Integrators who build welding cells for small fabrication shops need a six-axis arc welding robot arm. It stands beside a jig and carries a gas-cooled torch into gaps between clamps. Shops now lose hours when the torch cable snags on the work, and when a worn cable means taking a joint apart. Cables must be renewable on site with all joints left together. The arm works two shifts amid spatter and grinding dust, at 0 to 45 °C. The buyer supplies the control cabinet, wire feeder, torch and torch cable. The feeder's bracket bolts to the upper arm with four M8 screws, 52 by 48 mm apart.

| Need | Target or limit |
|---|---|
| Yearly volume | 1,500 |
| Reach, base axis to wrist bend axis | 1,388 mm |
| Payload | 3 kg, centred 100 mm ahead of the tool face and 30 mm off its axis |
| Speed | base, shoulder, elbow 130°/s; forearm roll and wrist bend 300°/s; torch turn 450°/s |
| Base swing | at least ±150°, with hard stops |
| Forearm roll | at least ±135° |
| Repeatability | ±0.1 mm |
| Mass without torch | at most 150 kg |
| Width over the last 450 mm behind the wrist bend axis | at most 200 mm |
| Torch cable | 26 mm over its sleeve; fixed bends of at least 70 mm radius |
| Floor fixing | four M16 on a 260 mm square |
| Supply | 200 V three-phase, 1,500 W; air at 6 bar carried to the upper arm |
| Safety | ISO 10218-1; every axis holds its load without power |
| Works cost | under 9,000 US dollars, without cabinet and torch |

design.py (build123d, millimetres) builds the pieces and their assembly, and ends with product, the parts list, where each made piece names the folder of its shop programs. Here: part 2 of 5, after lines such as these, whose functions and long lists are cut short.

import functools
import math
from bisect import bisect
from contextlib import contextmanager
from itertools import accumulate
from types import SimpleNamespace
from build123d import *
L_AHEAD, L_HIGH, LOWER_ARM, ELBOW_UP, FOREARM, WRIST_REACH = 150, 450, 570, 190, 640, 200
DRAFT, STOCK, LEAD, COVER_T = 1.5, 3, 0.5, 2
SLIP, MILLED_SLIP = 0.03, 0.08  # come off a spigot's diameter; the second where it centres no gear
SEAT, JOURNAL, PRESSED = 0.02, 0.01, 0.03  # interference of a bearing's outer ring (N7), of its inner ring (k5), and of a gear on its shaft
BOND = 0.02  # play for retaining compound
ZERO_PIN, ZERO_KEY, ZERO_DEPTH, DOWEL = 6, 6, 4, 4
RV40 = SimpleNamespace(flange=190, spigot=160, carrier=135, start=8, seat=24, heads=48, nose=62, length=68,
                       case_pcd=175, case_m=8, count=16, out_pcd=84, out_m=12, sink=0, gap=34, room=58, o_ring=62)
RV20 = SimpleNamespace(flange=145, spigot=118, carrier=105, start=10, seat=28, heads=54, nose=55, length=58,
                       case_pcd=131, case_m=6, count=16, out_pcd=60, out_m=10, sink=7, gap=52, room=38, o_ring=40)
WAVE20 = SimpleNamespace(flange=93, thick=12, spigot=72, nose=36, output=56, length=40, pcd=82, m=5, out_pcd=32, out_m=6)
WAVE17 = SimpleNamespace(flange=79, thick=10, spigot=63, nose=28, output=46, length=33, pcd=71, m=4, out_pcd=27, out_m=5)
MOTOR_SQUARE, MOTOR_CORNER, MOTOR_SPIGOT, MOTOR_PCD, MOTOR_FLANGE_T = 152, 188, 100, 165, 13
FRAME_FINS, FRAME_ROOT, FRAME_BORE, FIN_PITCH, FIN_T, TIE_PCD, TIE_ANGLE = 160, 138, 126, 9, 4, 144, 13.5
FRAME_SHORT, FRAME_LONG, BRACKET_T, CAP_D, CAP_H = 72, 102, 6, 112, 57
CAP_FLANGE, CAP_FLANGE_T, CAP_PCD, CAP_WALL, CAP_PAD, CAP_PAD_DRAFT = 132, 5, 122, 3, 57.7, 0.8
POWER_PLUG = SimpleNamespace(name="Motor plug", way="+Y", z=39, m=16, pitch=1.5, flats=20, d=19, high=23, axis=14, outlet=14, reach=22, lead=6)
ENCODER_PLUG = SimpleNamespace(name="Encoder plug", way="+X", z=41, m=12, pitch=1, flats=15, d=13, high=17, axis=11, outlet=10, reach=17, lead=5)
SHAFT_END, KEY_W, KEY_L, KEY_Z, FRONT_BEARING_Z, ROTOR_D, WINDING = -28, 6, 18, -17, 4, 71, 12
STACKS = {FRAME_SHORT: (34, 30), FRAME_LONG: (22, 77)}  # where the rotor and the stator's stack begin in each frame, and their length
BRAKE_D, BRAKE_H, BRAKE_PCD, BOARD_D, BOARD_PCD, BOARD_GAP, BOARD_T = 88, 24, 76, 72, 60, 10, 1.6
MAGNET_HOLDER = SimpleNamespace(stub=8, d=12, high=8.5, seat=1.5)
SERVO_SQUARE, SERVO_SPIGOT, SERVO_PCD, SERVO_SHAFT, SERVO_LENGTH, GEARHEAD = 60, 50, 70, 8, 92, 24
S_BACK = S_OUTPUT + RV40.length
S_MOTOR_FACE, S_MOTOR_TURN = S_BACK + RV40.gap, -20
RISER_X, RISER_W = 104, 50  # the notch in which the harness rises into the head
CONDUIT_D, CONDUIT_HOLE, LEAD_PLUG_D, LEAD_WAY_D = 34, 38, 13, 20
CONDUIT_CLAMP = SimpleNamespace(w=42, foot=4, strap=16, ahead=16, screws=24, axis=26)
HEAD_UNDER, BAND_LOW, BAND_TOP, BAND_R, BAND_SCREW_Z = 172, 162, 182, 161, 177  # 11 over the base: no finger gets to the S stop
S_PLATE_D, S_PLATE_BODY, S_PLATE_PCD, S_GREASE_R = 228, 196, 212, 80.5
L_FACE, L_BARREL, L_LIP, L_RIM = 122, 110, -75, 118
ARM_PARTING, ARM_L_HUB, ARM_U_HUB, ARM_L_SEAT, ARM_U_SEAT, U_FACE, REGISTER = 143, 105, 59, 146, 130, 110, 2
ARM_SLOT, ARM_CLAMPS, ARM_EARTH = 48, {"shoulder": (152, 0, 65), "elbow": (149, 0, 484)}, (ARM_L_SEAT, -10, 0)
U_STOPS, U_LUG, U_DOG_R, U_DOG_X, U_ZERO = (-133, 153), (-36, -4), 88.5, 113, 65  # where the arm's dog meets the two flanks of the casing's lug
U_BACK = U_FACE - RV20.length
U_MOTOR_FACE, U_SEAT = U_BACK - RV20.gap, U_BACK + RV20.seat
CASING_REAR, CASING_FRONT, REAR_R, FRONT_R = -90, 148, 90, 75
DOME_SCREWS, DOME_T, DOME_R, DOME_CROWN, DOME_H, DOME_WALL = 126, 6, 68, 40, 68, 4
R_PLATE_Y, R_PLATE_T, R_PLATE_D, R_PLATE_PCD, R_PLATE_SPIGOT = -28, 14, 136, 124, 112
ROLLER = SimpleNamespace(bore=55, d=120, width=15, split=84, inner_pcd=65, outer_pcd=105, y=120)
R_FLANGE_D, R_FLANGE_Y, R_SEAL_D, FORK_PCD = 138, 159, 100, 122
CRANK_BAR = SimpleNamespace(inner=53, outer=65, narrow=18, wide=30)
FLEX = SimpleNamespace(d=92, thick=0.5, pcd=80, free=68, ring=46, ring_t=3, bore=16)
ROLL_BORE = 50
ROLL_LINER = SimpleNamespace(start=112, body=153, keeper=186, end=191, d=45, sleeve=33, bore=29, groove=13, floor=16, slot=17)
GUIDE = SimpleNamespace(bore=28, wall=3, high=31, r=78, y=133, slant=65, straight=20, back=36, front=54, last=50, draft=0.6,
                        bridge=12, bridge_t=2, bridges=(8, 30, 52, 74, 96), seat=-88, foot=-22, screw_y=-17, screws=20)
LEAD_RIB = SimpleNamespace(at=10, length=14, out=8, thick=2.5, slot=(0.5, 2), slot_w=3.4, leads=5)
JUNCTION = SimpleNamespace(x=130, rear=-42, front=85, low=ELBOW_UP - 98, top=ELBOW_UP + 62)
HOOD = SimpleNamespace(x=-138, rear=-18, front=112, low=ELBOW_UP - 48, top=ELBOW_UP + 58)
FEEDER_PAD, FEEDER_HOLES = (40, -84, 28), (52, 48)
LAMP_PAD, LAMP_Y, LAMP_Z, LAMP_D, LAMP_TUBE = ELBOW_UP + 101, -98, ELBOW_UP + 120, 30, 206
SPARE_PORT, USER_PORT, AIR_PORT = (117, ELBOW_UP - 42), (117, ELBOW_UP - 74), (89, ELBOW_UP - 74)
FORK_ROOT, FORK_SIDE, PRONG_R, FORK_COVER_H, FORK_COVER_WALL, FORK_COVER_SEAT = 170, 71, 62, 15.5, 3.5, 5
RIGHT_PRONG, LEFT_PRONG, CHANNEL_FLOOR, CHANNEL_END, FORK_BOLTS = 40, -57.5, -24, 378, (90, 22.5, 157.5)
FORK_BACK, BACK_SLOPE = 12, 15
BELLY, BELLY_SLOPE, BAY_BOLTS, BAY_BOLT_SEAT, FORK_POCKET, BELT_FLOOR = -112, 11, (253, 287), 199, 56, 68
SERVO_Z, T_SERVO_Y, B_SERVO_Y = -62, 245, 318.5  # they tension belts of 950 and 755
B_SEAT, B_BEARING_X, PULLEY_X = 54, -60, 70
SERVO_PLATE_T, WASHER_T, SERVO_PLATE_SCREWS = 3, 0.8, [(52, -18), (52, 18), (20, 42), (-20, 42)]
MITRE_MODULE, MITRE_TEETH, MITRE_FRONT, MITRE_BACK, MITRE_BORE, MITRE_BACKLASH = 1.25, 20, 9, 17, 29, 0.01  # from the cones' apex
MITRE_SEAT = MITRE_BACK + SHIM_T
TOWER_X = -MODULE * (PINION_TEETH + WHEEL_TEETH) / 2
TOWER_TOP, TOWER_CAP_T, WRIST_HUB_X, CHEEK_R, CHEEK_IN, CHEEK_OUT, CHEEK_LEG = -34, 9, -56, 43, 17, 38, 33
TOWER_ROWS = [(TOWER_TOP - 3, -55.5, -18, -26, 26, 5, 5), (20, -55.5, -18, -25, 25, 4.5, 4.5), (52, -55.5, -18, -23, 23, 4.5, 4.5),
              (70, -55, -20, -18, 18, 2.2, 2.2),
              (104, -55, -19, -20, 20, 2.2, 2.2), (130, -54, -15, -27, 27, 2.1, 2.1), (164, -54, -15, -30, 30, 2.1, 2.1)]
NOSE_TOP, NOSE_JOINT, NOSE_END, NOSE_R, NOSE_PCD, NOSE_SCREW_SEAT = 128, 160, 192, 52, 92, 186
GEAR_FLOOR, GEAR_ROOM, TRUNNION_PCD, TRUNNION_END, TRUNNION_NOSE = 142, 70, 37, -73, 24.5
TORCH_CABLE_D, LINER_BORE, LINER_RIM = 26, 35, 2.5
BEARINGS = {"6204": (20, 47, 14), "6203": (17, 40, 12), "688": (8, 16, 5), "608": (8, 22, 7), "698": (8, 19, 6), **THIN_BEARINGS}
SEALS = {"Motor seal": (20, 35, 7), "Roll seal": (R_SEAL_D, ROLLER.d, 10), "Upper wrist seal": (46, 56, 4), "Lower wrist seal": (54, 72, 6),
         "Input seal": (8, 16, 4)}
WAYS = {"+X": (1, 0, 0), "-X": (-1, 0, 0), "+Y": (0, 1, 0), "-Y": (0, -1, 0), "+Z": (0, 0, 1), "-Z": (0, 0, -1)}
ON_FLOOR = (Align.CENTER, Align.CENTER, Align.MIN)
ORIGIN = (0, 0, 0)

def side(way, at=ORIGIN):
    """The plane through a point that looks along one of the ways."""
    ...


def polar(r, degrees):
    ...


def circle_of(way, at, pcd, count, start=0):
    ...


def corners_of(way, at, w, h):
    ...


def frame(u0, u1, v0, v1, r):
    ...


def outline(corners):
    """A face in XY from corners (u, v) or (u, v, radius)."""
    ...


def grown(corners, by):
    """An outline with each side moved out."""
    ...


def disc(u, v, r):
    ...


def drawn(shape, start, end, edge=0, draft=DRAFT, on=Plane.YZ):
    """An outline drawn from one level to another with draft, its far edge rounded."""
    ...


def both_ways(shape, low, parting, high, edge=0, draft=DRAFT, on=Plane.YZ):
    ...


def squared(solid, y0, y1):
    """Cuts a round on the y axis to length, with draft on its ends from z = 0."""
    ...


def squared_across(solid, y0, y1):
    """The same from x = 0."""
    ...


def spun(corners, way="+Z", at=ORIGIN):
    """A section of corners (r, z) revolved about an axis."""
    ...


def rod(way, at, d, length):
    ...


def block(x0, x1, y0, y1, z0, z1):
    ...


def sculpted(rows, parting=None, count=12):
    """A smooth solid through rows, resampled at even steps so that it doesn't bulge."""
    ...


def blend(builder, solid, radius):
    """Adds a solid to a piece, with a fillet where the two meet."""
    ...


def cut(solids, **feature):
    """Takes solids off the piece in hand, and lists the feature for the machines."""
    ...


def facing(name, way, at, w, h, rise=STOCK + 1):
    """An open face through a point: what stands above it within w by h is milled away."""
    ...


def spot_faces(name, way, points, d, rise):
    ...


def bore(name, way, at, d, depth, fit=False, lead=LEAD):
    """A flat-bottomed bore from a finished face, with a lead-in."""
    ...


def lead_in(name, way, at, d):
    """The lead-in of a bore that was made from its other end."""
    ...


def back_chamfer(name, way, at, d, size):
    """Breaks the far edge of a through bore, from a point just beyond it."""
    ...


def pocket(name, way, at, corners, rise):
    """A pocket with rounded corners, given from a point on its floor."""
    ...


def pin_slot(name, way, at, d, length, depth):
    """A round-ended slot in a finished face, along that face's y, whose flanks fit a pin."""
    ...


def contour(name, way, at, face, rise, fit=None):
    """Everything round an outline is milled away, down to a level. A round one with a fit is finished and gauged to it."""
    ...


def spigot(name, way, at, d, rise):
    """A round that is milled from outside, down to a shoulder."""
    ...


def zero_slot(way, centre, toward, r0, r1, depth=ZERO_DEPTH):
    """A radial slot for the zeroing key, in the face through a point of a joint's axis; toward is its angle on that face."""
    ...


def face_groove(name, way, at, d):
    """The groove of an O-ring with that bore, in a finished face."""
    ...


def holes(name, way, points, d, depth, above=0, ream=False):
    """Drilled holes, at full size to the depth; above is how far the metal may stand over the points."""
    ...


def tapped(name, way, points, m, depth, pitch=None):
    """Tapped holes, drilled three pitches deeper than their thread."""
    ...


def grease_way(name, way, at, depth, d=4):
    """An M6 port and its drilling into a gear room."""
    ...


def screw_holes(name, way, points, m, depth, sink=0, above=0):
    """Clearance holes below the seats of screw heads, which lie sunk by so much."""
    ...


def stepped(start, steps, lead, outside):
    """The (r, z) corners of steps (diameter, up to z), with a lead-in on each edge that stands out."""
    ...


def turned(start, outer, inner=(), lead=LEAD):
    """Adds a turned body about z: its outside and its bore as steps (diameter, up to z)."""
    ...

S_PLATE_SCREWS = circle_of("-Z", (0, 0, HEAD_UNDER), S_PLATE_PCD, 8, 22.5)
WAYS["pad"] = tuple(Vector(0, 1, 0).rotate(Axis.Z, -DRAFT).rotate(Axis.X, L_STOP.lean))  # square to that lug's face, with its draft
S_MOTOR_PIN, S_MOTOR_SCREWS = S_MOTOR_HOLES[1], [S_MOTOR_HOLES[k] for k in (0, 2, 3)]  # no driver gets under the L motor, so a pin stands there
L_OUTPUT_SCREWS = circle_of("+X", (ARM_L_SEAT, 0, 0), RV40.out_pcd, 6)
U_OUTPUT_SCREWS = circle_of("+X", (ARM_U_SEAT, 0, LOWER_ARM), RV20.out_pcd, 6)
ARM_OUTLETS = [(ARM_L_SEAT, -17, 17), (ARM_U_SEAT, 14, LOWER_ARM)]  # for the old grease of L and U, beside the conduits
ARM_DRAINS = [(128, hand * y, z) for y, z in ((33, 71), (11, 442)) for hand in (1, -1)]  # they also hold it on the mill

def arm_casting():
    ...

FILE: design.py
def make_lower_arm():
    with BuildPart() as arm:
        add(arm_casting())
        holes("drain holes", "-X", ARM_DRAINS, 6.6, 34)
        spot_faces("shoulder hub", "-X", [(L_FACE - REGISTER, 0, 0)], 2 * ARM_L_HUB, STOCK + 1)
        bore("register of the L reducer", "-X", (L_FACE - REGISTER, 0, 0), RV40.carrier, REGISTER, fit=True)
        spot_faces("elbow hub", "-X", [(U_FACE - REGISTER, 0, LOWER_ARM)], 2 * ARM_U_HUB + 4, STOCK + 1)
        bore("register of the U reducer", "-X", (U_FACE - REGISTER, 0, LOWER_ARM), RV20.carrier, REGISTER, fit=True)
        for rv, at in ((RV40, (L_FACE, 0, 0)), (RV20, (U_FACE, 0, LOWER_ARM))):
            face_groove("groove of the O-ring", "-X", at, rv.o_ring)
        spot_faces("seat of the shoulder screws", "+X", [(ARM_L_SEAT, 0, 0)], 110, STOCK + 1)
        screw_holes("shoulder screws", "+X", L_OUTPUT_SCREWS, RV40.out_m, ARM_L_SEAT - L_FACE)
        spot_faces("seat of the elbow screws", "+X", [(ARM_U_SEAT, 0, LOWER_ARM)], 82, STOCK + 1)
        screw_holes("elbow screws", "+X", U_OUTPUT_SCREWS, RV20.out_m, ARM_U_SEAT - U_FACE)
        for (end, at), seat in zip(ARM_CLAMPS.items(), (frame(-27, 27, -16, 29, 6), frame(-22, 22, -33, 9, 6))):
            pocket(f"seat of the {end} clamp", "+X", at, seat, STOCK + 1)
            tapped(f"{end} clamp screws", "+X", [(at[0], hand * CONDUIT_CLAMP.screws / 2, at[2]) for hand in (1, -1)], 5, 13.5)
        tapped("earth screw", "+X", [ARM_EARTH], 5, 11)
        for at, face in zip(ARM_OUTLETS, (L_FACE, U_FACE)):
            grease_way("grease outlet", "+X", at, at[0] - face + 1)
        zero_slot("-X", (L_FACE - REGISTER, 0, 0), 0, 88, ARM_L_HUB + 6)
        zero_slot("-X", (U_DOG_X, 0, LOWER_ARM), U_ZERO, 72, U_DOG_R + 6)
    return arm.part


# ================================================================ Elbow casing and dome
R_AXIS = (0, 0, ELBOW_UP)
U_CASE_SCREWS = circle_of("+X", (U_SEAT, 0, 0), RV20.case_pcd, RV20.count, 11.25)
U_MOTOR_SCREWS = circle_of("-X", (U_MOTOR_FACE, 0, 0), MOTOR_PCD, 4, 45)
DOME_FIXINGS = corners_of("-Y", (0, CASING_REAR, ELBOW_UP), DOME_SCREWS, DOME_SCREWS)
R_PLATE_SCREWS = circle_of("-Y", (0, R_PLATE_Y, ELBOW_UP), R_PLATE_PCD, 6, 30)
ROLLER_SCREWS = circle_of("+Y", (0, ROLLER.y, ELBOW_UP), ROLLER.outer_pcd, 8, 22.5)
JUNCTION_OUTLINE = [(JUNCTION.rear, JUNCTION.low, 8), (JUNCTION.front, JUNCTION.low, 12), (JUNCTION.front, JUNCTION.top, 24), (JUNCTION.rear, JUNCTION.top, 22)]
JUNCTION_SCREWS = [(JUNCTION.x, y, z) for y in (JUNCTION.rear + 5, JUNCTION.front - 5) for z in (JUNCTION.low + 10, JUNCTION.top - 24)]
HOOD_OUTLINE = [(HOOD.rear, HOOD.low, 3), (HOOD.front - 16, HOOD.low, 26), (HOOD.front, HOOD.top, 34), (HOOD.rear, HOOD.top, 3)]
HOOD_SCREWS = [(HOOD.x, HOOD.rear + 8, HOOD.top - 4.5), (HOOD.x, HOOD.rear + 8, HOOD.low + 4.5), (HOOD.x, HOOD.front - 13, ELBOW_UP + 2)]
LAMP_SCREWS = [(x, -68, LAMP_PAD) for x in (-48, 48)]
INSPECTION_PLUG, U_GREASE, U_LEAD_HOLE = (0, 92, ELBOW_UP + 81), (44, 0, -77), (-STOCK, 20, 94)
R_GREASE = (FRONT_R, ROLLER.y + ROLLER.width / 2, ELBOW_UP)
GUIDE_SCREWS = [(GUIDE.seat, GUIDE.screw_y, ELBOW_UP + hand * GUIDE.screws / 2) for hand in (1, -1)]
PORT_FACE, PORT_THREAD = JUNCTION.rear + 0.5, (14, 1.5)


def eared(r, lobes, ear=9):
    """A circle with four ears for the dome's screws, whose flanks run out tangent to it."""
    reach = lobes / math.sqrt(2)
    spread = math.degrees(math.acos((r - ear) / reach))
    tip = reach + ear / math.cos(math.radians(spread))
    bend = r / math.cos(math.radians(45 - spread))
    return [corner for k in range(4) for corner in ((*polar(bend, 90 * k), r), (*polar(tip, 90 * k + 45), ear))]


@functools.cache
def casing_skin():
    rear, front, half, neck = CASING_REAR - STOCK, CASING_FRONT + STOCK, MOTOR_SQUARE / 2 + 1, FEEDER_PAD[1] - STOCK
    with BuildPart() as casing:
        add(squared_across(spun([(0, rear + 5), (REAR_R - 1, rear + 5), (REAR_R - 1, -62, 60), (83, 10, 300), (FRONT_R, front + 2), (0, front + 2)], "+Y",
                                R_AXIS), rear, front + 1))
        blend(casing, drawn(grown(HOOD_OUTLINE, 13), -10, HOOD.x - STOCK, 0, 5.7), 12)
        add(both_ways([(neck, -11, 3), (-20, -11), (62, -46), (106, 140), (-62, 140), (-62, 68, 4), (neck, 66, 3)], -STOCK, 0, 78))
        blend(casing, drawn(grown(JUNCTION_OUTLINE, 3.2), 12, JUNCTION.x + STOCK), 8)
        add(spun([(0, -20), (13, -20), (11.5, 2), (0, 2.5)], "+Z", INSPECTION_PLUG))
        add(squared_across(spun([(0, rear - 2), (REAR_R, rear - 2), (REAR_R, rear + 12, 3), (80, rear + 18), (0, rear + 18)], "+Y", R_AXIS), rear - 1.5, 0))
        ears = drawn(eared(REAR_R - 0.5, DOME_SCREWS, 8.5), -rear, -rear - 24, 3, 8, side("-Y", R_AXIS))
        add(ears & both_ways(frame(rear, rear + 22, ELBOW_UP - 100, ELBOW_UP + 100, 2), -100, 0, 100))
        add(both_ways(frame(rear + 5, -54, ELBOW_UP, LAMP_PAD + STOCK + 1, 4), -59, 0, 59))
        add(drawn(disc(0, 0, 80), 0, U_SEAT + STOCK))
        add(both_ways(frame(-half, half, -half, half, 24), -STOCK, 0, 26))
        add(drawn([(JUNCTION.rear - 1, 75, 5), (82, 75, 10), (JUNCTION.front, 120, 4), (JUNCTION.rear - 1, 120, 4)], 0, 107, 3))
        y0, y1 = U_LUG[0] - 3.1, U_LUG[1] + 3.1  # it loses that much to draft
        add(drawn([(y0, 56, 4), (y1, 68, 4), (y1, 110, 4), (y0, 110, 4)], 0, JUNCTION.x - 1))  # lug of the U stop, under the junction box
    return casing.part


@functools.cache
def casing_rooms():
    """The barrel with its two bulkheads, the junction box, the cable hood and the bore on the U axis."""
    rear, front, plate, roller = CASING_REAR - 12, CASING_FRONT + 12, R_PLATE_Y - STOCK, ROLLER.y + STOCK
    with BuildPart() as barrel:
        add(spun([(0, rear), (81.5, rear), (79.5, plate, 3), (53, plate), (53, R_PLATE_Y + 14), (77.5, R_PLATE_Y + 14, 6), (70.5, ROLLER.y - 14, 6),
                  (46, ROLLER.y - 14), (46, roller), (57, roller), (57, front), (0, front)], "+Y", R_AXIS))
        add(drawn(frame(JUNCTION.rear + 10, JUNCTION.front - 10, JUNCTION.low + 7, JUNCTION.top - 8, 14), JUNCTION.x + 12, 84, 4, 0.5))
        add(drawn(frame(-8, 70, JUNCTION.low - 2, ELBOW_UP - 10, 12), 96, 7, 4, 0.5))
        add(drawn(frame(-6, 68, JUNCTION.low + 20, ELBOW_UP + 44, 12), 94, 40, 0, 0.5))
        neck = [(-54, 68, 10), (80, 68, 10), (88, 103, 10), (-54, 103, 10)]
        add([drawn(neck, 58, 10, 4, 0.5), drawn(frame(-54, -36, 90, 130, 6), 44, 20, 0, 0.5)])  # with the way of the R lead
        inside = grown(HOOD_OUTLINE, -9)
        add(drawn([(-6, *inside[0][1:]), inside[1], inside[2], (-6, *inside[3][1:])], HOOD.x - 12, -30, 0, 0.5))
        add(drawn(frame(HOOD.rear - 24, 20, inside[0][1] + 1, inside[3][1] - 1, 5), HOOD.x - 12, -90, 0, 0.5))
    r = MOTOR_SPIGOT / 2 - STOCK
    return [barrel.part, spun([(0, -12), (r, -12), (r, 10), (60, 12, 4), (60, 36, 4), (r, 38), (r, U_SEAT + 12), (0, U_SEAT + 12)], "+X")]


@functools.cache
def casing_casting():
    return casing_skin().cut(*casing_rooms())


def make_casing():
    with BuildPart() as casing:
        add(casing_casting())
        spot_faces("reducer seat", "+X", [(U_SEAT, 0, 0)], RV20.flange + 5, JUNCTION.x - U_SEAT)
        bore("reducer register", "+X", (U_SEAT, 0, 0), RV20.spigot, RV20.seat + 2, fit=True)
        bore("motor register", "+X", (U_BACK - 2, 0, 0), MOTOR_SPIGOT, U_BACK - 2 - U_MOTOR_FACE + STOCK + 1, fit=True, lead=0)  # in the same holding
        zero_slot("+X", (U_SEAT, 0, 0), -U_ZERO, 70, 86)
        tapped("reducer screws", "+X", U_CASE_SCREWS, RV20.case_m, 14)
        facing("seat of the junction cover", "+X", (JUNCTION.x, 22, ELBOW_UP - 18), 140, 172)
        tapped("junction cover screws", "+X", JUNCTION_SCREWS, 4, 10)
        pocket("motor seat", "-X", (U_MOTOR_FACE, 0, 0), frame(-102, 102, -83, 83, 9), STOCK + 1)
        lead_in("motor register", "-X", (U_MOTOR_FACE, 0, 0), MOTOR_SPIGOT)
        tapped("motor screws", "-X", U_MOTOR_SCREWS, 8, 19)
        facing("seat of the hood cover", "-X", (HOOD.x, 47, ELBOW_UP + 5), 144, 120)
        tapped("hood cover screws", "-X", HOOD_SCREWS, 4, 10)
        pocket("seat of the cable guide", "-X", (GUIDE.seat, GUIDE.screw_y, ELBOW_UP), frame(-17, 19, -22, 22, 5), STOCK + 1)
        tapped("cable guide screws", "-X", GUIDE_SCREWS, 4, 10)
        holes("way of the U motor leads", "-X", [U_LEAD_HOLE], LEAD_WAY_D, 15, above=1)
        facing("seat of the dome", "-Y", (0, CASING_REAR, ELBOW_UP), 190, 190, STOCK + 3)
        tapped("dome screws", "-Y", DOME_FIXINGS, 5, 11)
        spot_faces("seat of the R motor plate", "-Y", [(0, R_PLATE_Y, ELBOW_UP)], R_PLATE_D + 6, STOCK + 1)
        bore("register of the R motor plate", "-Y", (0, R_PLATE_Y, ELBOW_UP), R_PLATE_SPIGOT, 15, fit=True)
        pocket("way of the crank's bar", "-Y", (0, R_PLATE_Y + 15, ELBOW_UP), frame(40, CRANK_BAR.outer + 4, -19, 19, 8), 15)
        tapped("R motor plate screws", "-Y", R_PLATE_SCREWS, 5, 16)
        pocket("feeder pad", "-Y", FEEDER_PAD, frame(-54, 48, -48, 48, 9), 12)
        tapped("feeder bracket screws", "-Y", corners_of("-Y", FEEDER_PAD, *FEEDER_HOLES), 8, 14)
        ports = [(x, PORT_FACE, z) for x, z in (SPARE_PORT, USER_PORT, AIR_PORT)]
        spot_faces("seats of the service ports", "-Y", ports[:2], 22, 4)
        spot_faces("seat of the air outlet", "-Y", ports[2:], 36, 24)  # with room for a socket spanner
        tapped("service ports", "-Y", ports, PORT_THREAD[0], 14, PORT_THREAD[1])
        facing("front face", "+Y", (0, CASING_FRONT, ELBOW_UP), 160, 160, STOCK + 3)
        bore("seat of the roll bearing", "+Y", (0, CASING_FRONT, ELBOW_UP), ROLLER.d, CASING_FRONT - ROLLER.y, fit=True)
        tapped("roll bearing screws", "+Y", ROLLER_SCREWS, 5, 16)
        zero_slot("+Y", (0, CASING_FRONT, ELBOW_UP), 0, 63, FRONT_R + 6)
        facing("lamp pad", "+Z", (0, -72, LAMP_PAD), 126, 50, STOCK + 2)
        tapped("lamp bracket screws", "+Z", LAMP_SCREWS, 5, 12)
        spot_faces("seat of the inspection plug", "+Z", [INSPECTION_PLUG], 24, 3)
        tapped("inspection plug", "+Z", [INSPECTION_PLUG], PORT_THREAD[0], 14, PORT_THREAD[1])
        spot_faces("seat of the grease nipple", "-Z", [U_GREASE], 14, 4)
        grease_way("grease nipple", "-Z", U_GREASE, 28)
        spot_faces("seat of the roll bearing's nipple", "+X", [R_GREASE], 14, 4)
        grease_way("roll bearing's nipple", "+X", R_GREASE, FRONT_R - ROLLER.d / 2 + 1)
    return casing.part


@functools.cache
def dome_skin():
    with BuildPart() as dome:
        add(drawn(eared(REAR_R + 0.3, DOME_SCREWS), -2, DOME_T, 1.5, 3, Plane.XY))
        blend(dome, spun([(0, 1), (DOME_R + 0.5, 1), (DOME_R - 4, 42, 30), (DOME_CROWN + 2, DOME_H, 8), (0, DOME_H)]), 4)
    return dome.part


def dome_room():
    return spun([(0, -3), (DOME_R - DOME_WALL + 1, -3), (DOME_R - 4 - DOME_WALL, 40.5, 30 - DOME_WALL), (DOME_CROWN, DOME_H - DOME_WALL, 4),
                 (0, DOME_H - DOME_WALL)])


def make_dome():
    with BuildPart() as dome:
        add(dome_skin())
        add(dome_room(), mode=Mode.SUBTRACT)
        facing("joint face", "-Z", ORIGIN, 190, 190)
        screw_holes("rim screws", "+Z", corners_of("+Z", (0, 0, DOME_T - 1.5), DOME_SCREWS, DOME_SCREWS), 5, DOME_T - 1.5, sink=2)
    return dome.part


# ================================================================ Fork and its covers
B_AXIS = (0, FOREARM, 0)
FORK_SCREWS = [(u, FORK_ROOT, v) for u, v in (polar(FORK_PCD / 2, a) for a in FORK_BOLTS)]
BAY_SCREWS = [(u, BAY_BOLT_SEAT, v) for u, v in (polar(FORK_PCD / 2, a) for a in BAY_BOLTS)]
PRONG_CHIN = -PRONG_R * math.tan(math.radians(45 - BELLY_SLOPE / 2))
BELLY_END = FOREARM + PRONG_R - (PRONG_CHIN - BELLY) / math.tan(math.radians(BELLY_SLOPE))
PRONG_BROW = PRONG_R * math.tan(math.radians(45 + BACK_SLOPE / 2))
BACK_END = FOREARM + PRONG_R - (PRONG_BROW - FORK_BACK) / math.tan(math.radians(BACK_SLOPE))
PRONG_OUTLINE = [(FORK_ROOT + 2, BELLY, 16), (BELLY_END, BELLY, 300), (FOREARM + PRONG_R, PRONG_CHIN, PRONG_R), (FOREARM + PRONG_R, PRONG_BROW, PRONG_R),
                 (BACK_END, FORK_BACK, 260), (FORK_ROOT + 2, FORK_BACK, 16)]
FORK_COVER_SCREWS = [(200, 6), (350, 6), (500, 21), (660, 52), (668, -48), (515, -80.5), (350, -106), (200, -106)]
B_CASE_SCREWS = circle_of("+X", (B_SEAT, FOREARM, 0), WAVE17.pcd, 6)
SERVO_MOUNTS = {"+X": (1, B_SERVO_Y), "-X": (-1, T_SERVO_Y)}
BAY_LEAD_HOLE, ACCESS_D, B_ZERO_R = (18, 210, CHANNEL_FLOOR), 12, 46
B_PORTS = {"+Z": ("grease inlet", (B_SEAT + 4, FOREARM, PRONG_R - 3)), "-Z": ("grease outlet", (B_SEAT + 4, FOREARM, 3 - PRONG_R))}
KEEPER_SCREWS, PRONG_HOLES = [(0, ROLL_LINER.keeper, 29.5), (10, ROLL_LINER.keeper, 28)], [(x, FOREARM + 8, PRONG_R - 0.5) for x in (-61, -66.5)]


def plate_screws(way, x=FORK_POCKET):
    hand, y = SERVO_MOUNTS[way]
    return [(hand * x, y + hand * u, SERVO_Z + v) for u, v in SERVO_PLATE_SCREWS]


@functools.cache
def fork_skin():
    skirt, reach = CASING_FRONT + 1 - STOCK, FORK_SIDE + STOCK
    with BuildPart() as fork:
        add(both_ways(grown(PRONG_OUTLINE, 2), -reach, 0, reach))
        add(squared_across(spun([(0, skirt - 2), (FRONT_R, skirt - 2), (FRONT_R - 1, FORK_ROOT + 6), (0, FORK_ROOT + 6)], "+Y"), skirt - 1, FORK_ROOT + 5))
        add(both_ways([(160, -10), (420, -10), (215, 57, 120), (160, 59)], -46, 0, 46))  # ribs beside the cable
        add(both_ways(frame(164, 192, -10, 13.4, 1), 3 - FORK_SIDE, 0, FORK_SIDE - 3))
        add(spun([(0, 160), (FRONT_R - 1.5, 160), (FRONT_R - 3, 192, 3), (0, 194)], "+Y") & both_ways(frame(150, 200, 20, 90, 2), -43, 0, 43))
    return fork.part


@functools.cache
def fork_gap():
    """The cable channel and the room between the prongs."""
    plan = [(-33, 186, 4), (33, 186, 4), (33, 330, 60), (25, 380, 60), (27, 520, 4), (57, 520, 4), (57, 566, 4), (RIGHT_PRONG, 578, 4), (RIGHT_PRONG, 730),
            (LEFT_PRONG, 730), (LEFT_PRONG, 522, 3), (-49, 520, 6), (-23, 450, 20), (-25, 380, 60), (-33, 330, 60)]
    profile = [(180, 100), (180, CHANNEL_FLOOR), (CHANNEL_END, CHANNEL_FLOOR, 8), (CHANNEL_END, -140), (740, -140), (740, 100)]
    swing = [(420, -139), (530, -29, 20), (566, -29, 4), (600, -64), (600, -139)]  # lets the wrist's nose fold under
    with BuildPart() as gap:
        extrude(outline(plan).moved(Pos(0, 0, -150)), 260)
        extrude(outline(profile).moved(Plane.YZ.location), 70, both=True, mode=Mode.INTERSECT)
        extrude(outline(swing).moved(Plane.YZ.offset(-56.5).location), 113)
    return gap.part

@functools.cache
def fork_pockets():
    """Motor bay and belt pockets"""
    reach, floor = FORK_SIDE + STOCK + 1, FORK_POCKET + 2
    bay = [(T_SERVO_Y - 44, SERVO_Z - 41, 8), (B_SERVO_Y + 44, SERVO_Z - 41, 8), (B_SERVO_Y + 44, SERVO_Z + 33.5, 8), (T_SERVO_Y - 44, SERVO_Z + 33.5, 8)]
    shallow = [(184, -100, 5), (385, -100, 100), (445, -88, 10), (508, -32, 10), (508, 16, 10), (445, 0, 100), (184, 0, 5)]
    deep = [(386, -97, 8), (442, -86, 8), (504, -28, 8), (504, 13, 8), (445, -2, 100), (386, -2, 8)]
    web = [(480, -80, 6), (596, -57, 8), (596, 39, 8), (516, 18, 8), (516, -36, 8)]
    sump = frame(T_SERVO_Y - 35, B_SERVO_Y + 22, BELLY + 7.5, SERVO_Z, 6)  # thins the bay's floor between the cover screws
    common = [drawn(grown(bay, -2.5), 0, reach, 0, -1.2), drawn(sump, 0, reach, 0, -1.2), drawn(grown(PRONG_OUTLINE, -11), reach, BELT_FLOOR, 0, 2),
              drawn(shallow, BELT_FLOOR + 1, floor, 0, 2), drawn(web, BELT_FLOOR + 1, BELT_FLOOR - 5, 2, 2)]
    right = [drawn(deep, floor + 1, 34, 4, 2), drawn(frame(186, 212, -98, -36, 6), floor + 1, 34, 3, 2),
             *[drawn(frame(y0, y1, -24, -2, 8), floor + 1, 40, 3, 2) for y0, y1 in ((196, 291), (306, 331), (346, 378))]]
    left = [drawn(frame(345, 370, -98, -33, 6), -floor - 1, -2, 3, 1.5),
            drawn([(386, -97, 8), (442, -86, 8), (452, -72, 8), (452, -2, 8), (386, -2, 8)], -floor - 1, -32, 4, 2),
            drawn([(445, -80, 6), (486, -42, 8), (486, 8, 8), (445, -3, 6)], -floor - 1, -45, 4, 2),
            *[drawn(frame(y0, y1, -24, -2, 8), -floor - 1, -40, 3, 2) for y0, y1 in ((192, 217), (233, 257), (273, 376))]]
    return common[0].fuse(*common[1:], *[s.mirror(Plane.YZ) for s in common], *right, *left)


@functools.cache
def fork_casting():
    return fork_skin().cut(fork_gap(), fork_pockets())


def make_fork():
    skirt, bearing = CASING_FRONT + 1, BEARINGS["6809"][1]
    with BuildPart() as fork:
        add(fork_casting())
        for way, (hand, y) in SERVO_MOUNTS.items():
            pocket("seat of the cover beside the skirt", way, (hand * FORK_SIDE, 168, -45), frame(0, 72, -80, 80, 9), STOCK + 2)
            facing("seat of the cover", way, (hand * FORK_SIDE, 468, -25), 480, 186)
            tapped("cover screws", way, [(hand * FORK_SIDE, *p) for p in FORK_COVER_SCREWS], 4, 9)
            pocket("seat of the motor plate", way, (hand * FORK_POCKET, y + hand * 11, SERVO_Z + 6), frame(-50, 50, -45, 45, 6), 16)
            tapped("motor plate screws", way, plate_screws(way), 4, 10)
            pocket("seat of the lower root screw", way, (hand * 9, BAY_BOLT_SEAT + 10, BAY_SCREWS[0][2]), frame(-10, 10, -16, 16, 8), FORK_POCKET - 5)
        bore("register of the B reducer", "+X", (FORK_SIDE, FOREARM, 0), WAVE17.flange, FORK_SIDE - B_SEAT, fit=True)
        bore("way of the B reducer", "+X", (B_SEAT, FOREARM, 0), WAVE17.spigot + 0.5, B_SEAT - RIGHT_PRONG + 1)
        tapped("B reducer screws", "+X", B_CASE_SCREWS, WAVE17.m, 8)
        holes("hole of the zeroing pin", "+X", [(BELT_FLOOR, FOREARM + B_ZERO_R, 0)], DOWEL, BELT_FLOOR - RIGHT_PRONG + 2, ream=True)  # with the wrist straight
        # The reducer alone locates the wrist along B: the left bearing's outer ring slides in a bore without a shoulder.
        bore("seat of the wrist bearing", "-X", (-FORK_SIDE, FOREARM, 0), bearing + SEAT, FORK_SIDE + LEFT_PRONG + 1, fit=True)
        facing("root", "-Y", (0, skirt, 0), 160, 160, STOCK + 3)
        bore("register of the roll flange", "-Y", (0, skirt, 0), R_FLANGE_D, R_FLANGE_Y - skirt, fit=True)
        bore("relief of the root", "-Y", (0, R_FLANGE_Y, 0), 100, 9, lead=0)
        bore("deep relief of the root", "-Y", (0, R_FLANGE_Y + 9, 0), 80, 10, lead=0)
        bore("torch cable passage", "-Y", (0, R_FLANGE_Y + 19, 0), ROLL_LINER.d + 0.5, 11)
        tapped("keeper screws", "-Y", [(x, R_FLANGE_Y + 19, z) for x, _, z in KEEPER_SCREWS], 3, 9)
        zero_slot("-Y", (0, skirt, 0), 0, 64, FRONT_R + 6)
        screw_holes("upper root screws", "-Y", [(x, R_FLANGE_Y, z) for x, _, z in FORK_SCREWS], 6, FORK_ROOT - R_FLANGE_Y)
        screw_holes("lower root screws", "-Y", [(x, R_FLANGE_Y, z) for x, _, z in BAY_SCREWS], 6, BAY_BOLT_SEAT - R_FLANGE_Y)
        pocket("seat of the top root screw", "+Z", (0, FORK_ROOT + 15, 53), frame(-10, 10, -15, 15, 4), 24)
        for hand in (1, -1):
            pocket("seat of the side root screw", "+Z", (hand * 64, FORK_ROOT + 7, 15), frame(-17, 17, -7, 7, 5), 46)
        for way, (name, at) in B_PORTS.items():  # they meet the reducer's own two ways
            spot_faces(f"seat of the {name}", way, [at], 13, 8)
            grease_way(name, way, at, PRONG_R - 2 - WAVE17.flange / 2)
        holes("holes on the left prong", "+Z", PRONG_HOLES, 2.5, 5, above=1)
        holes("way of the wrist motor leads", "+Z", [BAY_LEAD_HOLE], LEAD_WAY_D, 12, above=1)
        holes("driver access", "+Y", [(x, CHANNEL_END, z) for x, _, z in BAY_SCREWS], ACCESS_D, 20, above=1)
    return fork.part


@functools.cache
def prong_cover_skin(hand):
    """A dished cover that rises along x from the prong's side, on the right or on the left."""
    with BuildPart() as cover:
        add(drawn(PRONG_OUTLINE, -2 * hand, (FORK_COVER_SEAT + 1.5) * hand, 1, 3))
        add(drawn(grown(PRONG_OUTLINE, -5), 4 * hand, FORK_COVER_H * hand, 5, 12))
    return cover.part


def prong_cover_room(hand):
    return drawn(grown(PRONG_OUTLINE, -11), -3 * hand, (FORK_COVER_H - FORK_COVER_WALL) * hand, 3, 10)


def prong_cover(hand):
    outside, inside = ("+X", "-X")[::hand]
    with BuildPart() as cover:
        add(prong_cover_skin(hand))
        add(prong_cover_room(hand), mode=Mode.SUBTRACT)
        facing("joint face", inside, (0, 436, -25), 544, 186)
        screw_holes("cover screws", outside, [(hand * FORK_COVER_SEAT, *p) for p in FORK_COVER_SCREWS], 4, FORK_COVER_SEAT, sink=FORK_COVER_H)
    return cover.part


def make_right_cover():
    return prong_cover(1)


def make_left_cover():
    return prong_cover(-1)


# ================================================================ Wrist body and cheek
NOSE_SCREWS = circle_of("+Y", (0, NOSE_JOINT, 0), NOSE_PCD, 8, 22.5)
CHEEK_SCREWS, NOSE_ONLY_SCREWS = [p for p in NOSE_SCREWS if p[0] > CHEEK_LEG], [p for p in NOSE_SCREWS if p[0] < CHEEK_LEG]
CHEEK_DOWELS = [(41, NOSE_TOP, z) for z in (-8, 8)]
DOWEL_SLOT = 5  # its length along the line of the two dowels: the first locates the wrist body, and the second only clocks it
TRUNNION_HOLES = [polar(TRUNNION_PCD / 2, angle) for angle in (60, 120, 240, 300)]  # clear of the mitre gear room
TRUNNION_SCREWS = [(WRIST_HUB_X, y, z) for y, z in TRUNNION_HOLES]
TOWER_CAP_SCREWS = [(TOWER_X, TOWER_TOP, z) for z in (-20, 20)]
RETAINER_SCREWS = [(CHEEK_LEG, y, 18) for y in (74, 98)]
WRIST_PORTS = {"grease inlet": ("-Z", (0, 149, -NOSE_R), 19), "grease vent": ("+Z", (0, 149, NOSE_R + 3.5), 22)}
TOWER_PLUGS = [(TOWER_X, -12, 26), (TOWER_X, 92, 20)]
CHEEK_SCREW, CHEEK_HOLE = (26, 0.5 - CHEEK_R, 0), (27.5, 62, 29)
B_OUTPUT_X, CHEEK_SCREW_SEAT = B_SEAT + WAVE17.thick - WAVE17.length, CHEEK_IN + 6


@functools.cache
def wrist_casting():
    end = NOSE_JOINT + STOCK
    with BuildPart() as wrist:
        add(squared(spun([(0, NOSE_TOP - 5), (NOSE_R - 6, NOSE_TOP - 5), (NOSE_R - 1, NOSE_TOP + 1, 4), (NOSE_R, end + 1), (0, end + 1)], "+Y"),
                    NOSE_TOP - 3.5, end))
        add(squared(sculpted(TOWER_ROWS, 0, 16).moved(Plane(ORIGIN, x_dir=(0, 0, 1), z_dir=(0, 1, 0)).location), TOWER_TOP - 2.5, end - 0.3))
        add(spun([(0, 34), (22, 36), (30, 46, 10), (31, 4 - WRIST_HUB_X), (0, 4 - WRIST_HUB_X)], "-X") & both_ways(frame(WRIST_HUB_X - 2.6, 0, -50, 50, 2), -40,
                0, 40, on=Plane.XY))
        add(drawn(frame(-9, 9, NOSE_TOP + 3, end - 2, 4), 0, NOSE_R + 3.5, 1.5, DRAFT, Plane.XY))
    return wrist.part


def make_wrist_body():
    small, seal = BEARINGS["688"], SEALS["Upper wrist seal"]
    with BuildPart() as wrist:
        add(wrist_casting())
        facing("joint with the nose", "+Y", (0, NOSE_JOINT, 0), 130, 116)
        bore("gear room", "+Y", (0, NOSE_JOINT, 0), GEAR_ROOM, NOSE_JOINT - GEAR_FLOOR, fit=True)
        bore("pinion room", "+Y", (TOWER_X, NOSE_JOINT, 0), 18, NOSE_JOINT - GEAR_FLOOR, lead=0)
        bore("seat of the seal", "+Y", (0, GEAR_FLOOR, 0), seal[1], seal[2], fit=True)
        bore("torch cable passage", "+Y", (0, GEAR_FLOOR - seal[2], 0), seal[0] + 1, 26, lead=0)
        bore("seat of the lower tower bearing", "+Y", (TOWER_X, GEAR_FLOOR, 0), small[1], small[2], fit=True, lead=0)
        holes("way of the tower shaft", "+Y", [(TOWER_X, GEAR_FLOOR - small[2], 0)], 13, GEAR_FLOOR - small[2] - MITRE_SEAT - 2)
        tapped("nose screws", "+Y", NOSE_ONLY_SCREWS, 4, 11)
        screw_holes("cheek screws", "+Y", CHEEK_SCREWS, 4, NOSE_JOINT - NOSE_TOP + 2)
        facing("seat of the tower cap", "-Y", (TOWER_X, TOWER_TOP, 0), 50, 60)
        bore("mitre gear room", "-Y", (TOWER_X, TOWER_TOP, 0), MITRE_BORE, MITRE_SEAT - TOWER_TOP, fit=True)
        bore("seat of the upper tower bearing", "-Y", (TOWER_X, MITRE_SEAT, 0), small[1], small[2], fit=True, lead=0)
        tapped("tower cap screws", "-Y", TOWER_CAP_SCREWS, 4, 9)
        pocket("seat of the cheek", "-Y", (43, NOSE_TOP, 0), frame(-21, 21, -36, 36, 9), 5)
        holes("dowel hole", "-Y", CHEEK_DOWELS[:1], DOWEL, 8, ream=True)
        pin_slot("dowel slot", "-Y", CHEEK_DOWELS[1], DOWEL, DOWEL_SLOT, 8)
        facing("hub", "-X", (WRIST_HUB_X, 0, 0), 70, 70)
        bore("register of the trunnion", "-X", (WRIST_HUB_X, 0, 0), MITRE_BORE, TOWER_X - WRIST_HUB_X, fit=True)
        tapped("trunnion screws", "-X", TRUNNION_SCREWS, 3, 7)
        for name, (way, at, depth) in WRIST_PORTS.items():
            grease_way(name, way, at, depth)
        tapped("tower vents", "+Z", TOWER_PLUGS, 6, 16.5)
    return wrist.part


CHEEK_FOOT = 48
CHEEK_OUTLINE = [(-CHEEK_R, -CHEEK_R, CHEEK_R), (20, -CHEEK_R, 40), (48, -29, 30), (NOSE_TOP, -29, 1), (NOSE_TOP, 29, 1), (48, 29, 30), (20, CHEEK_R, 40),
                 (-CHEEK_R, CHEEK_R, CHEEK_R)]


def make_cheek():
    with BuildPart() as cheek:
        add(block(CHEEK_IN - 0.5, CHEEK_FOOT + 1, -CHEEK_R - 2, NOSE_TOP + 2, -CHEEK_R - 2, CHEEK_R + 2))
        facing("foot", "+X", (CHEEK_FOOT, 42, 0), 180, 94)
        contour("outline", "+X", (CHEEK_IN - 0.5, 0, 0), outline(CHEEK_OUTLINE), CHEEK_FOOT - CHEEK_IN + 1)
        pocket("hub face", "+X", (CHEEK_OUT, 0, 0), frame(-56, 111, -56, 56, 9), CHEEK_FOOT - CHEEK_OUT)
        pocket("leg", "+X", (CHEEK_LEG, 0, 0), frame(B_ZERO_R + 5, 110, -56, 56, 9), CHEEK_OUT - CHEEK_LEG)
        bore("room of the B reducer", "+X", (CHEEK_OUT, 0, 0), WAVE17.spigot + 2, 3)
        bore("register of the B reducer", "+X", (CHEEK_OUT - 3, 0, 0), WAVE17.output, CHEEK_OUT - 3 - B_OUTPUT_X, fit=True)
        tapped("retainer screws", "+X", RETAINER_SCREWS, 4, 13)
        holes("hole of the zeroing pin", "+X", [(CHEEK_OUT, B_ZERO_R, 0)], DOWEL, 9, ream=True)
        spot_faces("seat of the screw on the hub", "-Y", [CHEEK_SCREW], 9, 1)
        tapped("screw on the hub", "-Y", [CHEEK_SCREW], 4, 9)
        tapped("hole in the leg", "+Z", [CHEEK_HOLE], 4, 8)
        facing("inner face", "-X", (CHEEK_IN, 42, 0), 180, 94)
        pocket("inside of the leg", "-X", (CHEEK_IN + 5, 0, 0), frame(44, 142, -56, 56, 9), 5)
        screw_holes("reducer screws", "-X", circle_of("-X", (CHEEK_SCREW_SEAT, 0, 0), WAVE17.out_pcd, 6), WAVE17.out_m, B_OUTPUT_X - CHEEK_SCREW_SEAT, sink=6)
        tapped("cheek screws", "+Y", [(x, NOSE_TOP, z) for x, _, z in CHEEK_SCREWS], 4, 13.5)
        holes("dowel holes", "+Y", CHEEK_DOWELS, DOWEL, 8, ream=True)
    return cheek.part


# ================================================================ Large servo motors. Insides
MOTOR_HOLES = circle_of("+Z", (0, 0, MOTOR_FLANGE_T), MOTOR_PCD, 4, 45)
CAP_SCREW_ANGLE, MOTOR_O_RING, PRELOAD_GAP, BRAKE_KEY_W, BRAKE_KEY_L = 45, 120, 1.5, 5, 10


def ties(z):
    return circle_of("+Z", (0, 0, z), TIE_PCD, 4, TIE_ANGLE)


def motor_stations(length):
    """Where the frame, the end bracket, the brake and the shaft end along a motor with that frame, and where its rotor begins."""
    rotor, stack = STACKS[length]
    joint = MOTOR_FLANGE_T + length
    back = joint + BRACKET_T
    return SimpleNamespace(joint=joint, stack=stack, rotor=rotor, bearing=back - PRELOAD_GAP - BEARINGS["6203"][2], back=back,
                           brake=back + BRAKE_H, board=back + BRAKE_H + BOARD_GAP, end=back + BRAKE_H - 2)


def motor_flange_outline(more=0):
    half, r = MOTOR_SQUARE / 2 + more, MOTOR_CORNER / 2 + more
    cut_at = math.sqrt(r * r - half * half)
    return [(u * a, v * b, 6) for u, v, swap in ((1, 1, 0), (-1, 1, 1), (-1, -1, 0), (1, -1, 1))
            for a, b in ((half, cut_at), (cut_at, half))[::-1 if swap else 1]]


@functools.cache
def motor_flange_casting():
    top, hub, more = MOTOR_FLANGE_T + 1.5, FRONT_BEARING_Z + 15.5, 1.5
    with BuildPart() as flange:
        add(drawn(motor_flange_outline(), -more, top, 0, DRAFT, Plane.XY))
        add(spun([(0, -4 - more), (MOTOR_SPIGOT / 2 + more, -4 - more), (MOTOR_SPIGOT / 2 + 2, 0), (0, 0)]))
        add(spun([(0, top), (FRAME_BORE / 2 + 2, top), (FRAME_BORE / 2 + more, top + 2), (0, top + 2)]))
        add(spun([(28.5, top + 5), (30, 5, 3), (57, 5, 3), (58.5, top + 5)]), mode=Mode.SUBTRACT)  # room for the windings
        add(spun([(0, top - 1), (28.8, top - 1), (28.3, hub), (0, hub)]))
    return flange.part


def make_motor_flange():
    bearing, seal = BEARINGS["6204"], SEALS["Motor seal"]
    hub = FRONT_BEARING_Z + bearing[2]
    with BuildPart() as flange:
        add(motor_flange_casting())
        facing("spigot end", "-Z", (0, 0, -4), 120, 120)
        contour("spigot", "-Z", ORIGIN, disc(0, 0, (MOTOR_SPIGOT - SLIP) / 2), 4, fit="g7")  # it centres the input gear in the reducer
        lead_in("seat of the seal", "-Z", (0, 0, -4), seal[1])
        face_groove("groove of the O-ring", "-Z", ORIGIN, MOTOR_O_RING)
        facing("hub", "+Z", (0, 0, hub), 70, 70)
        contour("register of the frame", "+Z", (0, 0, MOTOR_FLANGE_T), disc(0, 0, (FRAME_BORE - MILLED_SLIP) / 2), 5)
        bore("bearing seat", "+Z", (0, 0, hub), bearing[1] - SEAT, bearing[2], fit=True)
        bore("seat of the seal", "+Z", (0, 0, FRONT_BEARING_Z), seal[1], FRONT_BEARING_Z + 6, fit=True, lead=0)  # the spigot is cut true to this bore
        screw_holes("mounting holes", "+Z", MOTOR_HOLES, 8, MOTOR_FLANGE_T)
        tapped("tie screws", "+Z", ties(MOTOR_FLANGE_T), 5, MOTOR_FLANGE_T + 3.2)
    return flange.part


def frame_section():
    """The extruded section's corners: fins all round, a gap for each mounting screw and a broad rib for each tie screw."""
    root, tip, corners = FRAME_ROOT / 2, FRAME_FINS / 2, []
    ribs = [(a, FIN_T) for a in range(0, 90, FIN_PITCH) if a != 45 and abs(a - TIE_ANGLE) > FIN_PITCH / 2] + [(TIE_ANGLE, 14)]
    for angle, thick in sorted((a + 90 * k, t) for a, t in ribs for k in range(4)):
        low, high = math.degrees(math.asin((thick + 1) / 2 / root)), math.degrees(math.asin((thick - 0.6) / 2 / tip))
        corners += [polar(root, angle - low), polar(tip, angle - high), polar(tip, angle + high), polar(root, angle + low)]
    return corners


def motor_frame(length):
    with BuildPart() as frame_:
        extrude(outline(frame_section()), length)
        with Locations(*ties(0)):
            Cylinder(3, length, align=ON_FLOOR, mode=Mode.SUBTRACT)
        cut(spun([(0, 0), *stepped(0, [(FRAME_BORE, length)], LEAD, False), (0, length)]), kind="turned", start=0, outer=[(FRAME_FINS + 9, length)],
            inner=[(FRAME_BORE, length)], lead=LEAD)
    return frame_.part


def make_short_motor_frame():
    return motor_frame(FRAME_SHORT)


def make_long_motor_frame():
    return motor_frame(FRAME_LONG)


BRACKET_D, BRACKET_BOSS, BRACKET_GATE, CAP_GATE = 157, -10.5, 76.8, 64
REAR_SEAT = BEARINGS["6203"][2] + PRELOAD_GAP + 0.4  # the outer ring floats in it, on a spring washer behind which the brake shuts it
BRAKE_SCREWS, CAP_SCREWS = circle_of("+Z", (0, 0, BRACKET_T), BRAKE_PCD, 3, 30), circle_of("+Z", (0, 0, BRACKET_T), CAP_PCD, 4, CAP_SCREW_ANGLE)
BRACKET_LEAD_HOLE, LEAD_HOLE = (*polar(48.5, 70), BRACKET_T), 8
MOTOR_EARTH = Rot(0, 0, 112) * Pos(48.5, 0, BRACKET_T - 0.4) * Rot(0, 0, -90)


def gate_flat(x):
    """Takes a flat off a die casting's rim, where its gate is cut."""
    add(drawn(frame(x, x + 20, -40, 40, 1), -1, 12, 0, -DRAFT, Plane.XY), mode=Mode.SUBTRACT)


@functools.cache
def end_bracket_casting():
    r, top, low, lip = FRAME_BORE / 2, BRACKET_T, BRACKET_BOSS, BRACKET_T - REAR_SEAT + 0.5
    with BuildPart() as bracket:
        add(spun([(19.5, top), (BRACKET_D / 2 - 0.3, top), (BRACKET_D / 2, -0.5), (r + 0.7, -0.5), (r + 0.5, -3), (r - 2, -3), (r - 2.2, 0.7, 0.6),
                  (24.2, 0.7, 0.6), (23.7, low), (17.3, low), (17.5, lip), (19, lip)]))
        add([spun([(0, -2), (8, -2), (8.4, top + 1), (0, top + 1)], at=(x, y, 0)) for x, y, _ in MOTOR_HOLES], mode=Mode.SUBTRACT)  # ways for the driver
        add([spun([(0, -4), (6.2, -4), (6, -0.5), (0, -0.5)], at=(x, y, 0)) for x, y, _ in CAP_SCREWS], mode=Mode.SUBTRACT)
        gate_flat(BRACKET_GATE)
    return bracket.part


def make_end_bracket():
    bearing = BEARINGS["6203"]
    with BuildPart() as bracket:
        add(end_bracket_casting())
        contour("register of the frame", "-Z", ORIGIN, disc(0, 0, (FRAME_BORE - MILLED_SLIP) / 2), 4)
        bore("bearing seat", "+Z", (0, 0, BRACKET_T), bearing[1], REAR_SEAT, fit=True)
        screw_holes("tie screws", "+Z", ties(BRACKET_T), 5, BRACKET_T)
        tapped("brake and cap screws", "+Z", BRAKE_SCREWS + CAP_SCREWS, 4, BRACKET_T + 2.1)
        spot_faces("bare seat of the earth screw", "+Z", [tuple(MOTOR_EARTH.position)], 12, 1)
        tapped("earth screw", "+Z", [tuple(MOTOR_EARTH.position)], 4, BRACKET_T + 1.7)
        holes("way of the winding leads", "+Z", [BRACKET_LEAD_HOLE], LEAD_HOLE, BRACKET_T)
    return bracket.part


def cap_plug(plug):
    """The seat of a plug on the cap's side: its hexagon bears on the leaning pad with its lowest corner."""
    lean = (plug.z - plug.flats / math.sqrt(3) - CAP_FLANGE_T + 1) * math.tan(math.radians(CAP_PAD_DRAFT))
    return tuple(Vector(WAYS[plug.way]) * (CAP_PAD - lean) + Vector(0, 0, plug.z))


def cap_room():
    r = CAP_D / 2 - CAP_WALL
    return spun([(0, -2), (r, -2), (r - 3, CAP_H - CAP_WALL, 3), (0, CAP_H - CAP_WALL)])


@functools.cache
def motor_cap_casting():
    r = CAP_D / 2
    with BuildPart() as cap:
        add(spun([(0, 0), (CAP_FLANGE / 2, 0), (CAP_FLANGE / 2 - 0.2, CAP_FLANGE_T, 1), (r, CAP_FLANGE_T, 1), (r - 2.8, CAP_H, 5), (0, CAP_H)]))
        for turn, half in ((0, 11), (90, 13)):  # pads of the plugs
            add(drawn(frame(40, CAP_PAD, -half, half, 2), CAP_FLANGE_T - 1, CAP_H - 5, 1.5, CAP_PAD_DRAFT, Plane.XY).rotate(Axis.Z, turn))
        add(cap_room(), mode=Mode.SUBTRACT)
        gate_flat(CAP_GATE)
    return cap.part


def make_motor_cap():
    with BuildPart() as cap:
        add(motor_cap_casting())
        screw_holes("cap screws", "-Z", [(x, y, 0) for x, y, _ in CAP_SCREWS], 4, CAP_FLANGE_T)
        for plug in (POWER_PLUG, ENCODER_PLUG):
            tapped("plug thread", plug.way, [cap_plug(plug)], plug.m, 8 + 2 * plug.pitch, plug.pitch)
    return cap.part


def motor_shaft(length):
    at = motor_stations(length)
    with BuildPart() as shaft:
        turned(SHAFT_END, [(19 - SLIP, -5), (20 + JOURNAL, FRONT_BEARING_Z + 14), (25, at.rotor), (22 - 2 * BOND, at.bearing), (17 + JOURNAL, at.bearing + 13),
                           (15 - SLIP, at.end)])
        pocket("keyway", "+X", (6, 0, KEY_Z), frame(-KEY_W / 2, KEY_W / 2, -KEY_L / 2, KEY_L / 2, KEY_W / 2), 4)
        pocket("keyway of the brake", "+X", (4.5, 0, at.back + 6),
               frame(-BRAKE_KEY_W / 2, BRAKE_KEY_W / 2, -BRAKE_KEY_L / 2, BRAKE_KEY_L / 2, BRAKE_KEY_W / 2), 4)
        tapped("end screw", "-Z", [(0, 0, SHAFT_END)], 6, 14)
        holes("seat of the magnet holder", "+Z", [(0, 0, at.end)], MAGNET_HOLDER.stub, MAGNET_HOLDER.stub + 1)
    return shaft.part


def make_short_motor_shaft():
    return motor_shaft(FRAME_SHORT)


def make_long_motor_shaft():
    return motor_shaft(FRAME_LONG)


def make_magnet_holder():
    """Brass, which keeps the magnet 7 off the steel shaft; the sensor's die then lies 1.7 over the magnet, in 50 mT."""
    h = MAGNET_HOLDER
    with BuildPart() as holder:
        turned(-h.stub, [(h.stub - 2 * BOND, 0), (h.d, h.high)], lead=0.3)
        holes("seat of the magnet", "+Z", [(0, 0, h.high)], 6.05, h.seat)
    return holder.part


BOARD_HOLES = circle_of("+Z", ORIGIN, BOARD_PCD, 3, 90)


def make_encoder_board():
    with BuildPart() as board:
        with BuildSketch():
            Circle(BOARD_D / 2)
            with Locations(*BOARD_HOLES):
                Circle(1.6, mode=Mode.SUBTRACT)
        extrude(amount=BOARD_T)
    return board.part


# ================================================================ Turned pieces of the joints
S_PLATE_UNDER = S_BACK - RV40.seat
S_CASE_SCREWS = circle_of("-Z", (0, 0, S_PLATE_UNDER), RV40.case_pcd, RV40.count, 11.25)
S_OUTLET = (*polar(S_GREASE_R, S_MOTOR_TURN - 90), S_MOTOR_FACE)


def make_motor_base():
    """Carries the S motor above and the S reducer below, and is screwed into the head."""
    with BuildPart() as plate:
        turned(S_PLATE_UNDER, [(S_PLATE_D, HEAD_UNDER), (S_PLATE_BODY - MILLED_SLIP, HEAD_UNDER + 22), (S_PLATE_BODY - 4, S_MOTOR_FACE)],
               [(RV40.spigot, S_BACK + 4), (MOTOR_SPIGOT, S_MOTOR_FACE)], 1)
        tapped("reducer screws", "-Z", S_CASE_SCREWS, RV40.case_m, 19)
        screw_holes("head screws", "-Z", [(x, y, S_PLATE_UNDER) for x, y, _ in S_PLATE_SCREWS], 8, HEAD_UNDER - S_PLATE_UNDER)
        pocket("notch of the harness", "-Z", (RISER_X, 0, HEAD_UNDER + 1), frame(0, 24, -RISER_W / 2, RISER_W / 2, 6), HEAD_UNDER + 1 - S_PLATE_UNDER)
        tapped("motor screws", "+Z", S_MOTOR_SCREWS, 8, 19)
        holes("hole of the motor pin", "+Z", [S_MOTOR_PIN], 8, 15, ream=True)
        grease_way("grease outlet", "+Z", S_OUTLET, S_MOTOR_FACE - S_BACK, 5)
    return plate.part


R_GEAR_Z = R_PLATE_T + 3
R_GEAR_SCREWS, R_PORTS = circle_of("+Z", (0, 0, R_GEAR_Z), WAVE20.pcd, 6, 30), {"grease inlet": (40, 0, 0), "grease outlet": (-40, 0, 0)}


def make_roll_motor_plate():
    """The R motor's face is z = 0, the strain wave gear's is at R_GEAR_Z."""
    with BuildPart() as plate:
        turned(0, [(R_PLATE_D, R_PLATE_T), (R_PLATE_SPIGOT - MILLED_SLIP, R_GEAR_Z)], [(SERVO_SPIGOT, R_GEAR_Z - 3.5), (WAVE20.spigot, R_GEAR_Z)])
        tapped("motor screws", "-Z", circle_of("-Z", ORIGIN, SERVO_PCD, 4, 45), 5, 9.3)
        screw_holes("casing screws", "-Z", circle_of("-Z", ORIGIN, R_PLATE_PCD, 6, 30), 5, R_PLATE_T)
        tapped("reducer screws", "+Z", R_GEAR_SCREWS, WAVE20.m, R_GEAR_Z + 1.6)
        for name, (x, y, z) in R_PORTS.items():  # each leads under the reducer's flange to the room of the wave generator
            grease_way(name, "-Z", (x, y, z), 13)
            pocket(f"channel of the {name}", "+Z", (0, 0, 11), frame(*sorted((x / 2, 1.075 * x)), -3, 3, 3), R_GEAR_Z - 11)
    return plate.part


R_OUTPUT_Y = R_PLATE_Y - R_PLATE_T + R_GEAR_Z + WAVE20.length
FLEX_Y = R_OUTPUT_Y + FLEX.ring_t
CRANK_REAR, CRANK_RIM, CRANK_RING = FLEX_Y + FLEX.thick, 11, 103
FLEX_INNER_HOLES, FLEX_OUTER_HOLES = circle_of("+Z", ORIGIN, WAVE20.out_pcd, 8), circle_of("+Z", ORIGIN, FLEX.pcd, 6, 30)
CRANK_SCREWS = [(x, CRANK_REAR, y) for x, y, _ in FLEX_OUTER_HOLES]
ROLLER_INNER_SCREWS = circle_of("+Y", (0, ROLLER.y, 0), ROLLER.inner_pcd, 8, 22.5)


@functools.cache
def crank_casting():
    """Two rings joined by one bar. At both ends of R the bar stays 3 clear of the cable guide, which comes in from the left with the wrist's leads."""
    b, rear, rim, front = CRANK_BAR, CRANK_REAR - 2.5, CRANK_REAR + CRANK_RIM, ROLLER.y + 5
    plan = [(36, rear + 0.5), (b.outer, rear + 0.5, 4), (b.outer, CRANK_RING - 1, 4), (42, CRANK_RING - 1), (38, ROLLER.y - 6), (28, ROLLER.y - 6), (28, CRANK_RING),
            (39, CRANK_RING - 15, 4), (b.inner, CRANK_RING - 17, 6), (b.inner, rim + 4, 6), (36, rim)]
    wedge = [(20, b.narrow / 2), (b.inner, b.narrow / 2), (b.outer, b.wide / 2), (b.outer + 2, b.wide / 2)]
    with BuildPart() as crank:
        add(both_ways(plan, -b.wide, 0, b.wide, 0, 1.2, Plane.XY))
        extrude(outline(wedge + [(x, -z) for x, z in wedge[::-1]]).moved(Plane.XZ.location), 130, both=True, mode=Mode.INTERSECT)
        add(squared(rod("+Y", ORIGIN, FLEX.d, 40), rear - 0.8, rim + 1))
        add(squared(rod("+Y", (0, CRANK_RING - 10, 0), 78, 40), CRANK_RING - 1, front + 0.8))
    return crank.part


def make_roll_crank():
    with BuildPart() as crank:
        add(crank_casting())
        facing("rear face", "-Y", (10, CRANK_REAR, 0), 124, 100)
        bore("room of the flex plate", "-Y", (0, CRANK_REAR, 0), FLEX.free, CRANK_RIM + 2)
        tapped("flex plate screws", "-Y", CRANK_SCREWS, 5, CRANK_RIM + 2.6)
        facing("front face", "+Y", (0, ROLLER.y + 3, 0), 84, 84)
        spigot("spigot of the bearing", "+Y", (0, ROLLER.y, 0), ROLLER.bore - SLIP, 3)
        bore("way of the cables", "+Y", (0, ROLLER.y + 3, 0), ROLL_BORE, ROLLER.y + 5 - CRANK_RING)
        back_chamfer("way of the cables", "+Y", (0, CRANK_RING - 1.5, 0), ROLL_BORE, 2.5)
        tapped("flange screws", "+Y", ROLLER_INNER_SCREWS, 5, 11.5)
    return crank.part

def make_roll_liner():
    """Its z is the fork's y. The torch cable twists in its bore; the wrist's leads come off its sleeve into a flared groove. The keeper in its slot
    holds it along and round the axis, and with that off it draws out forward, so that the leads' plugs pass."""
    n, slot = ROLL_LINER, COVER_T + 0.5
    flare = [(n.groove / 2 + 13, n.body - 11, 4), (n.groove / 2, n.body + 12, 25), (n.groove / 2, n.end + 8, 4)]
    with BuildPart() as liner:
        turned(n.start, [(n.sleeve, n.body), (n.d - 0.2, n.end)], [(n.bore, n.end)])
        pocket("groove of the leads", "+X", (n.floor, 0, 0), flare + [(-u, v, r) for u, v, r in flare[::-1]], n.d / 2 + 1 - n.floor)
        pocket("slot of the keeper", "-Y", (0, 0.2 - n.slot, n.keeper + COVER_T / 2), frame(-19, 19, -slot / 2, slot / 2, slot / 2), n.d / 2 + 1 - n.slot)
    return liner.part


def guide_path(start, end, out=0):
    """The torch cable's way in the fork's frame, from the roll bore outward: a bend from one angle, a straight, and a bend to another. Or a line behind it."""
    g = GUIDE
    centre = Vector((ROLL_LINER.bore - TORCH_CABLE_D) / 2 - g.r, g.y)
    first = Edge.make_three_point_arc(*(centre + Vector(*polar(g.r + out, -a)) for a in (start, (start + g.slant) / 2, g.slant)))
    straight = Edge.make_line(first @ 1, first @ 1 + (first % 1) * g.straight)
    pivot = straight @ 1 + Vector(*polar(g.r - out, -g.slant))
    return [first, straight, Edge.make_three_point_arc(*(pivot - Vector(*polar(g.r - out, a - g.slant)) for a in (0, end / 2, end)))]


def lead_rib():
    """On the guide's back, with its y along the two leads."""
    back = guide_path(GUIDE.back, LEAD_RIB.at, GUIDE.bore / 2 + GUIDE.wall)[2]
    return Plane(back @ 1, x_dir=Vector(0, 0, 1).cross(back % 1), z_dir=(0, 0, 1)).location


def guide_bridges():
    """Where the bridges lie, with x along the cable and z toward each: over and under it in turn, so that the mould needs no slide."""
    path = Wire(guide_path(GUIDE.front, GUIDE.last))
    return [Plane(path @ (s / path.length), x_dir=path % (s / path.length), z_dir=(0, 0, (-1) ** k)) for k, s in enumerate(GUIDE.bridges)]
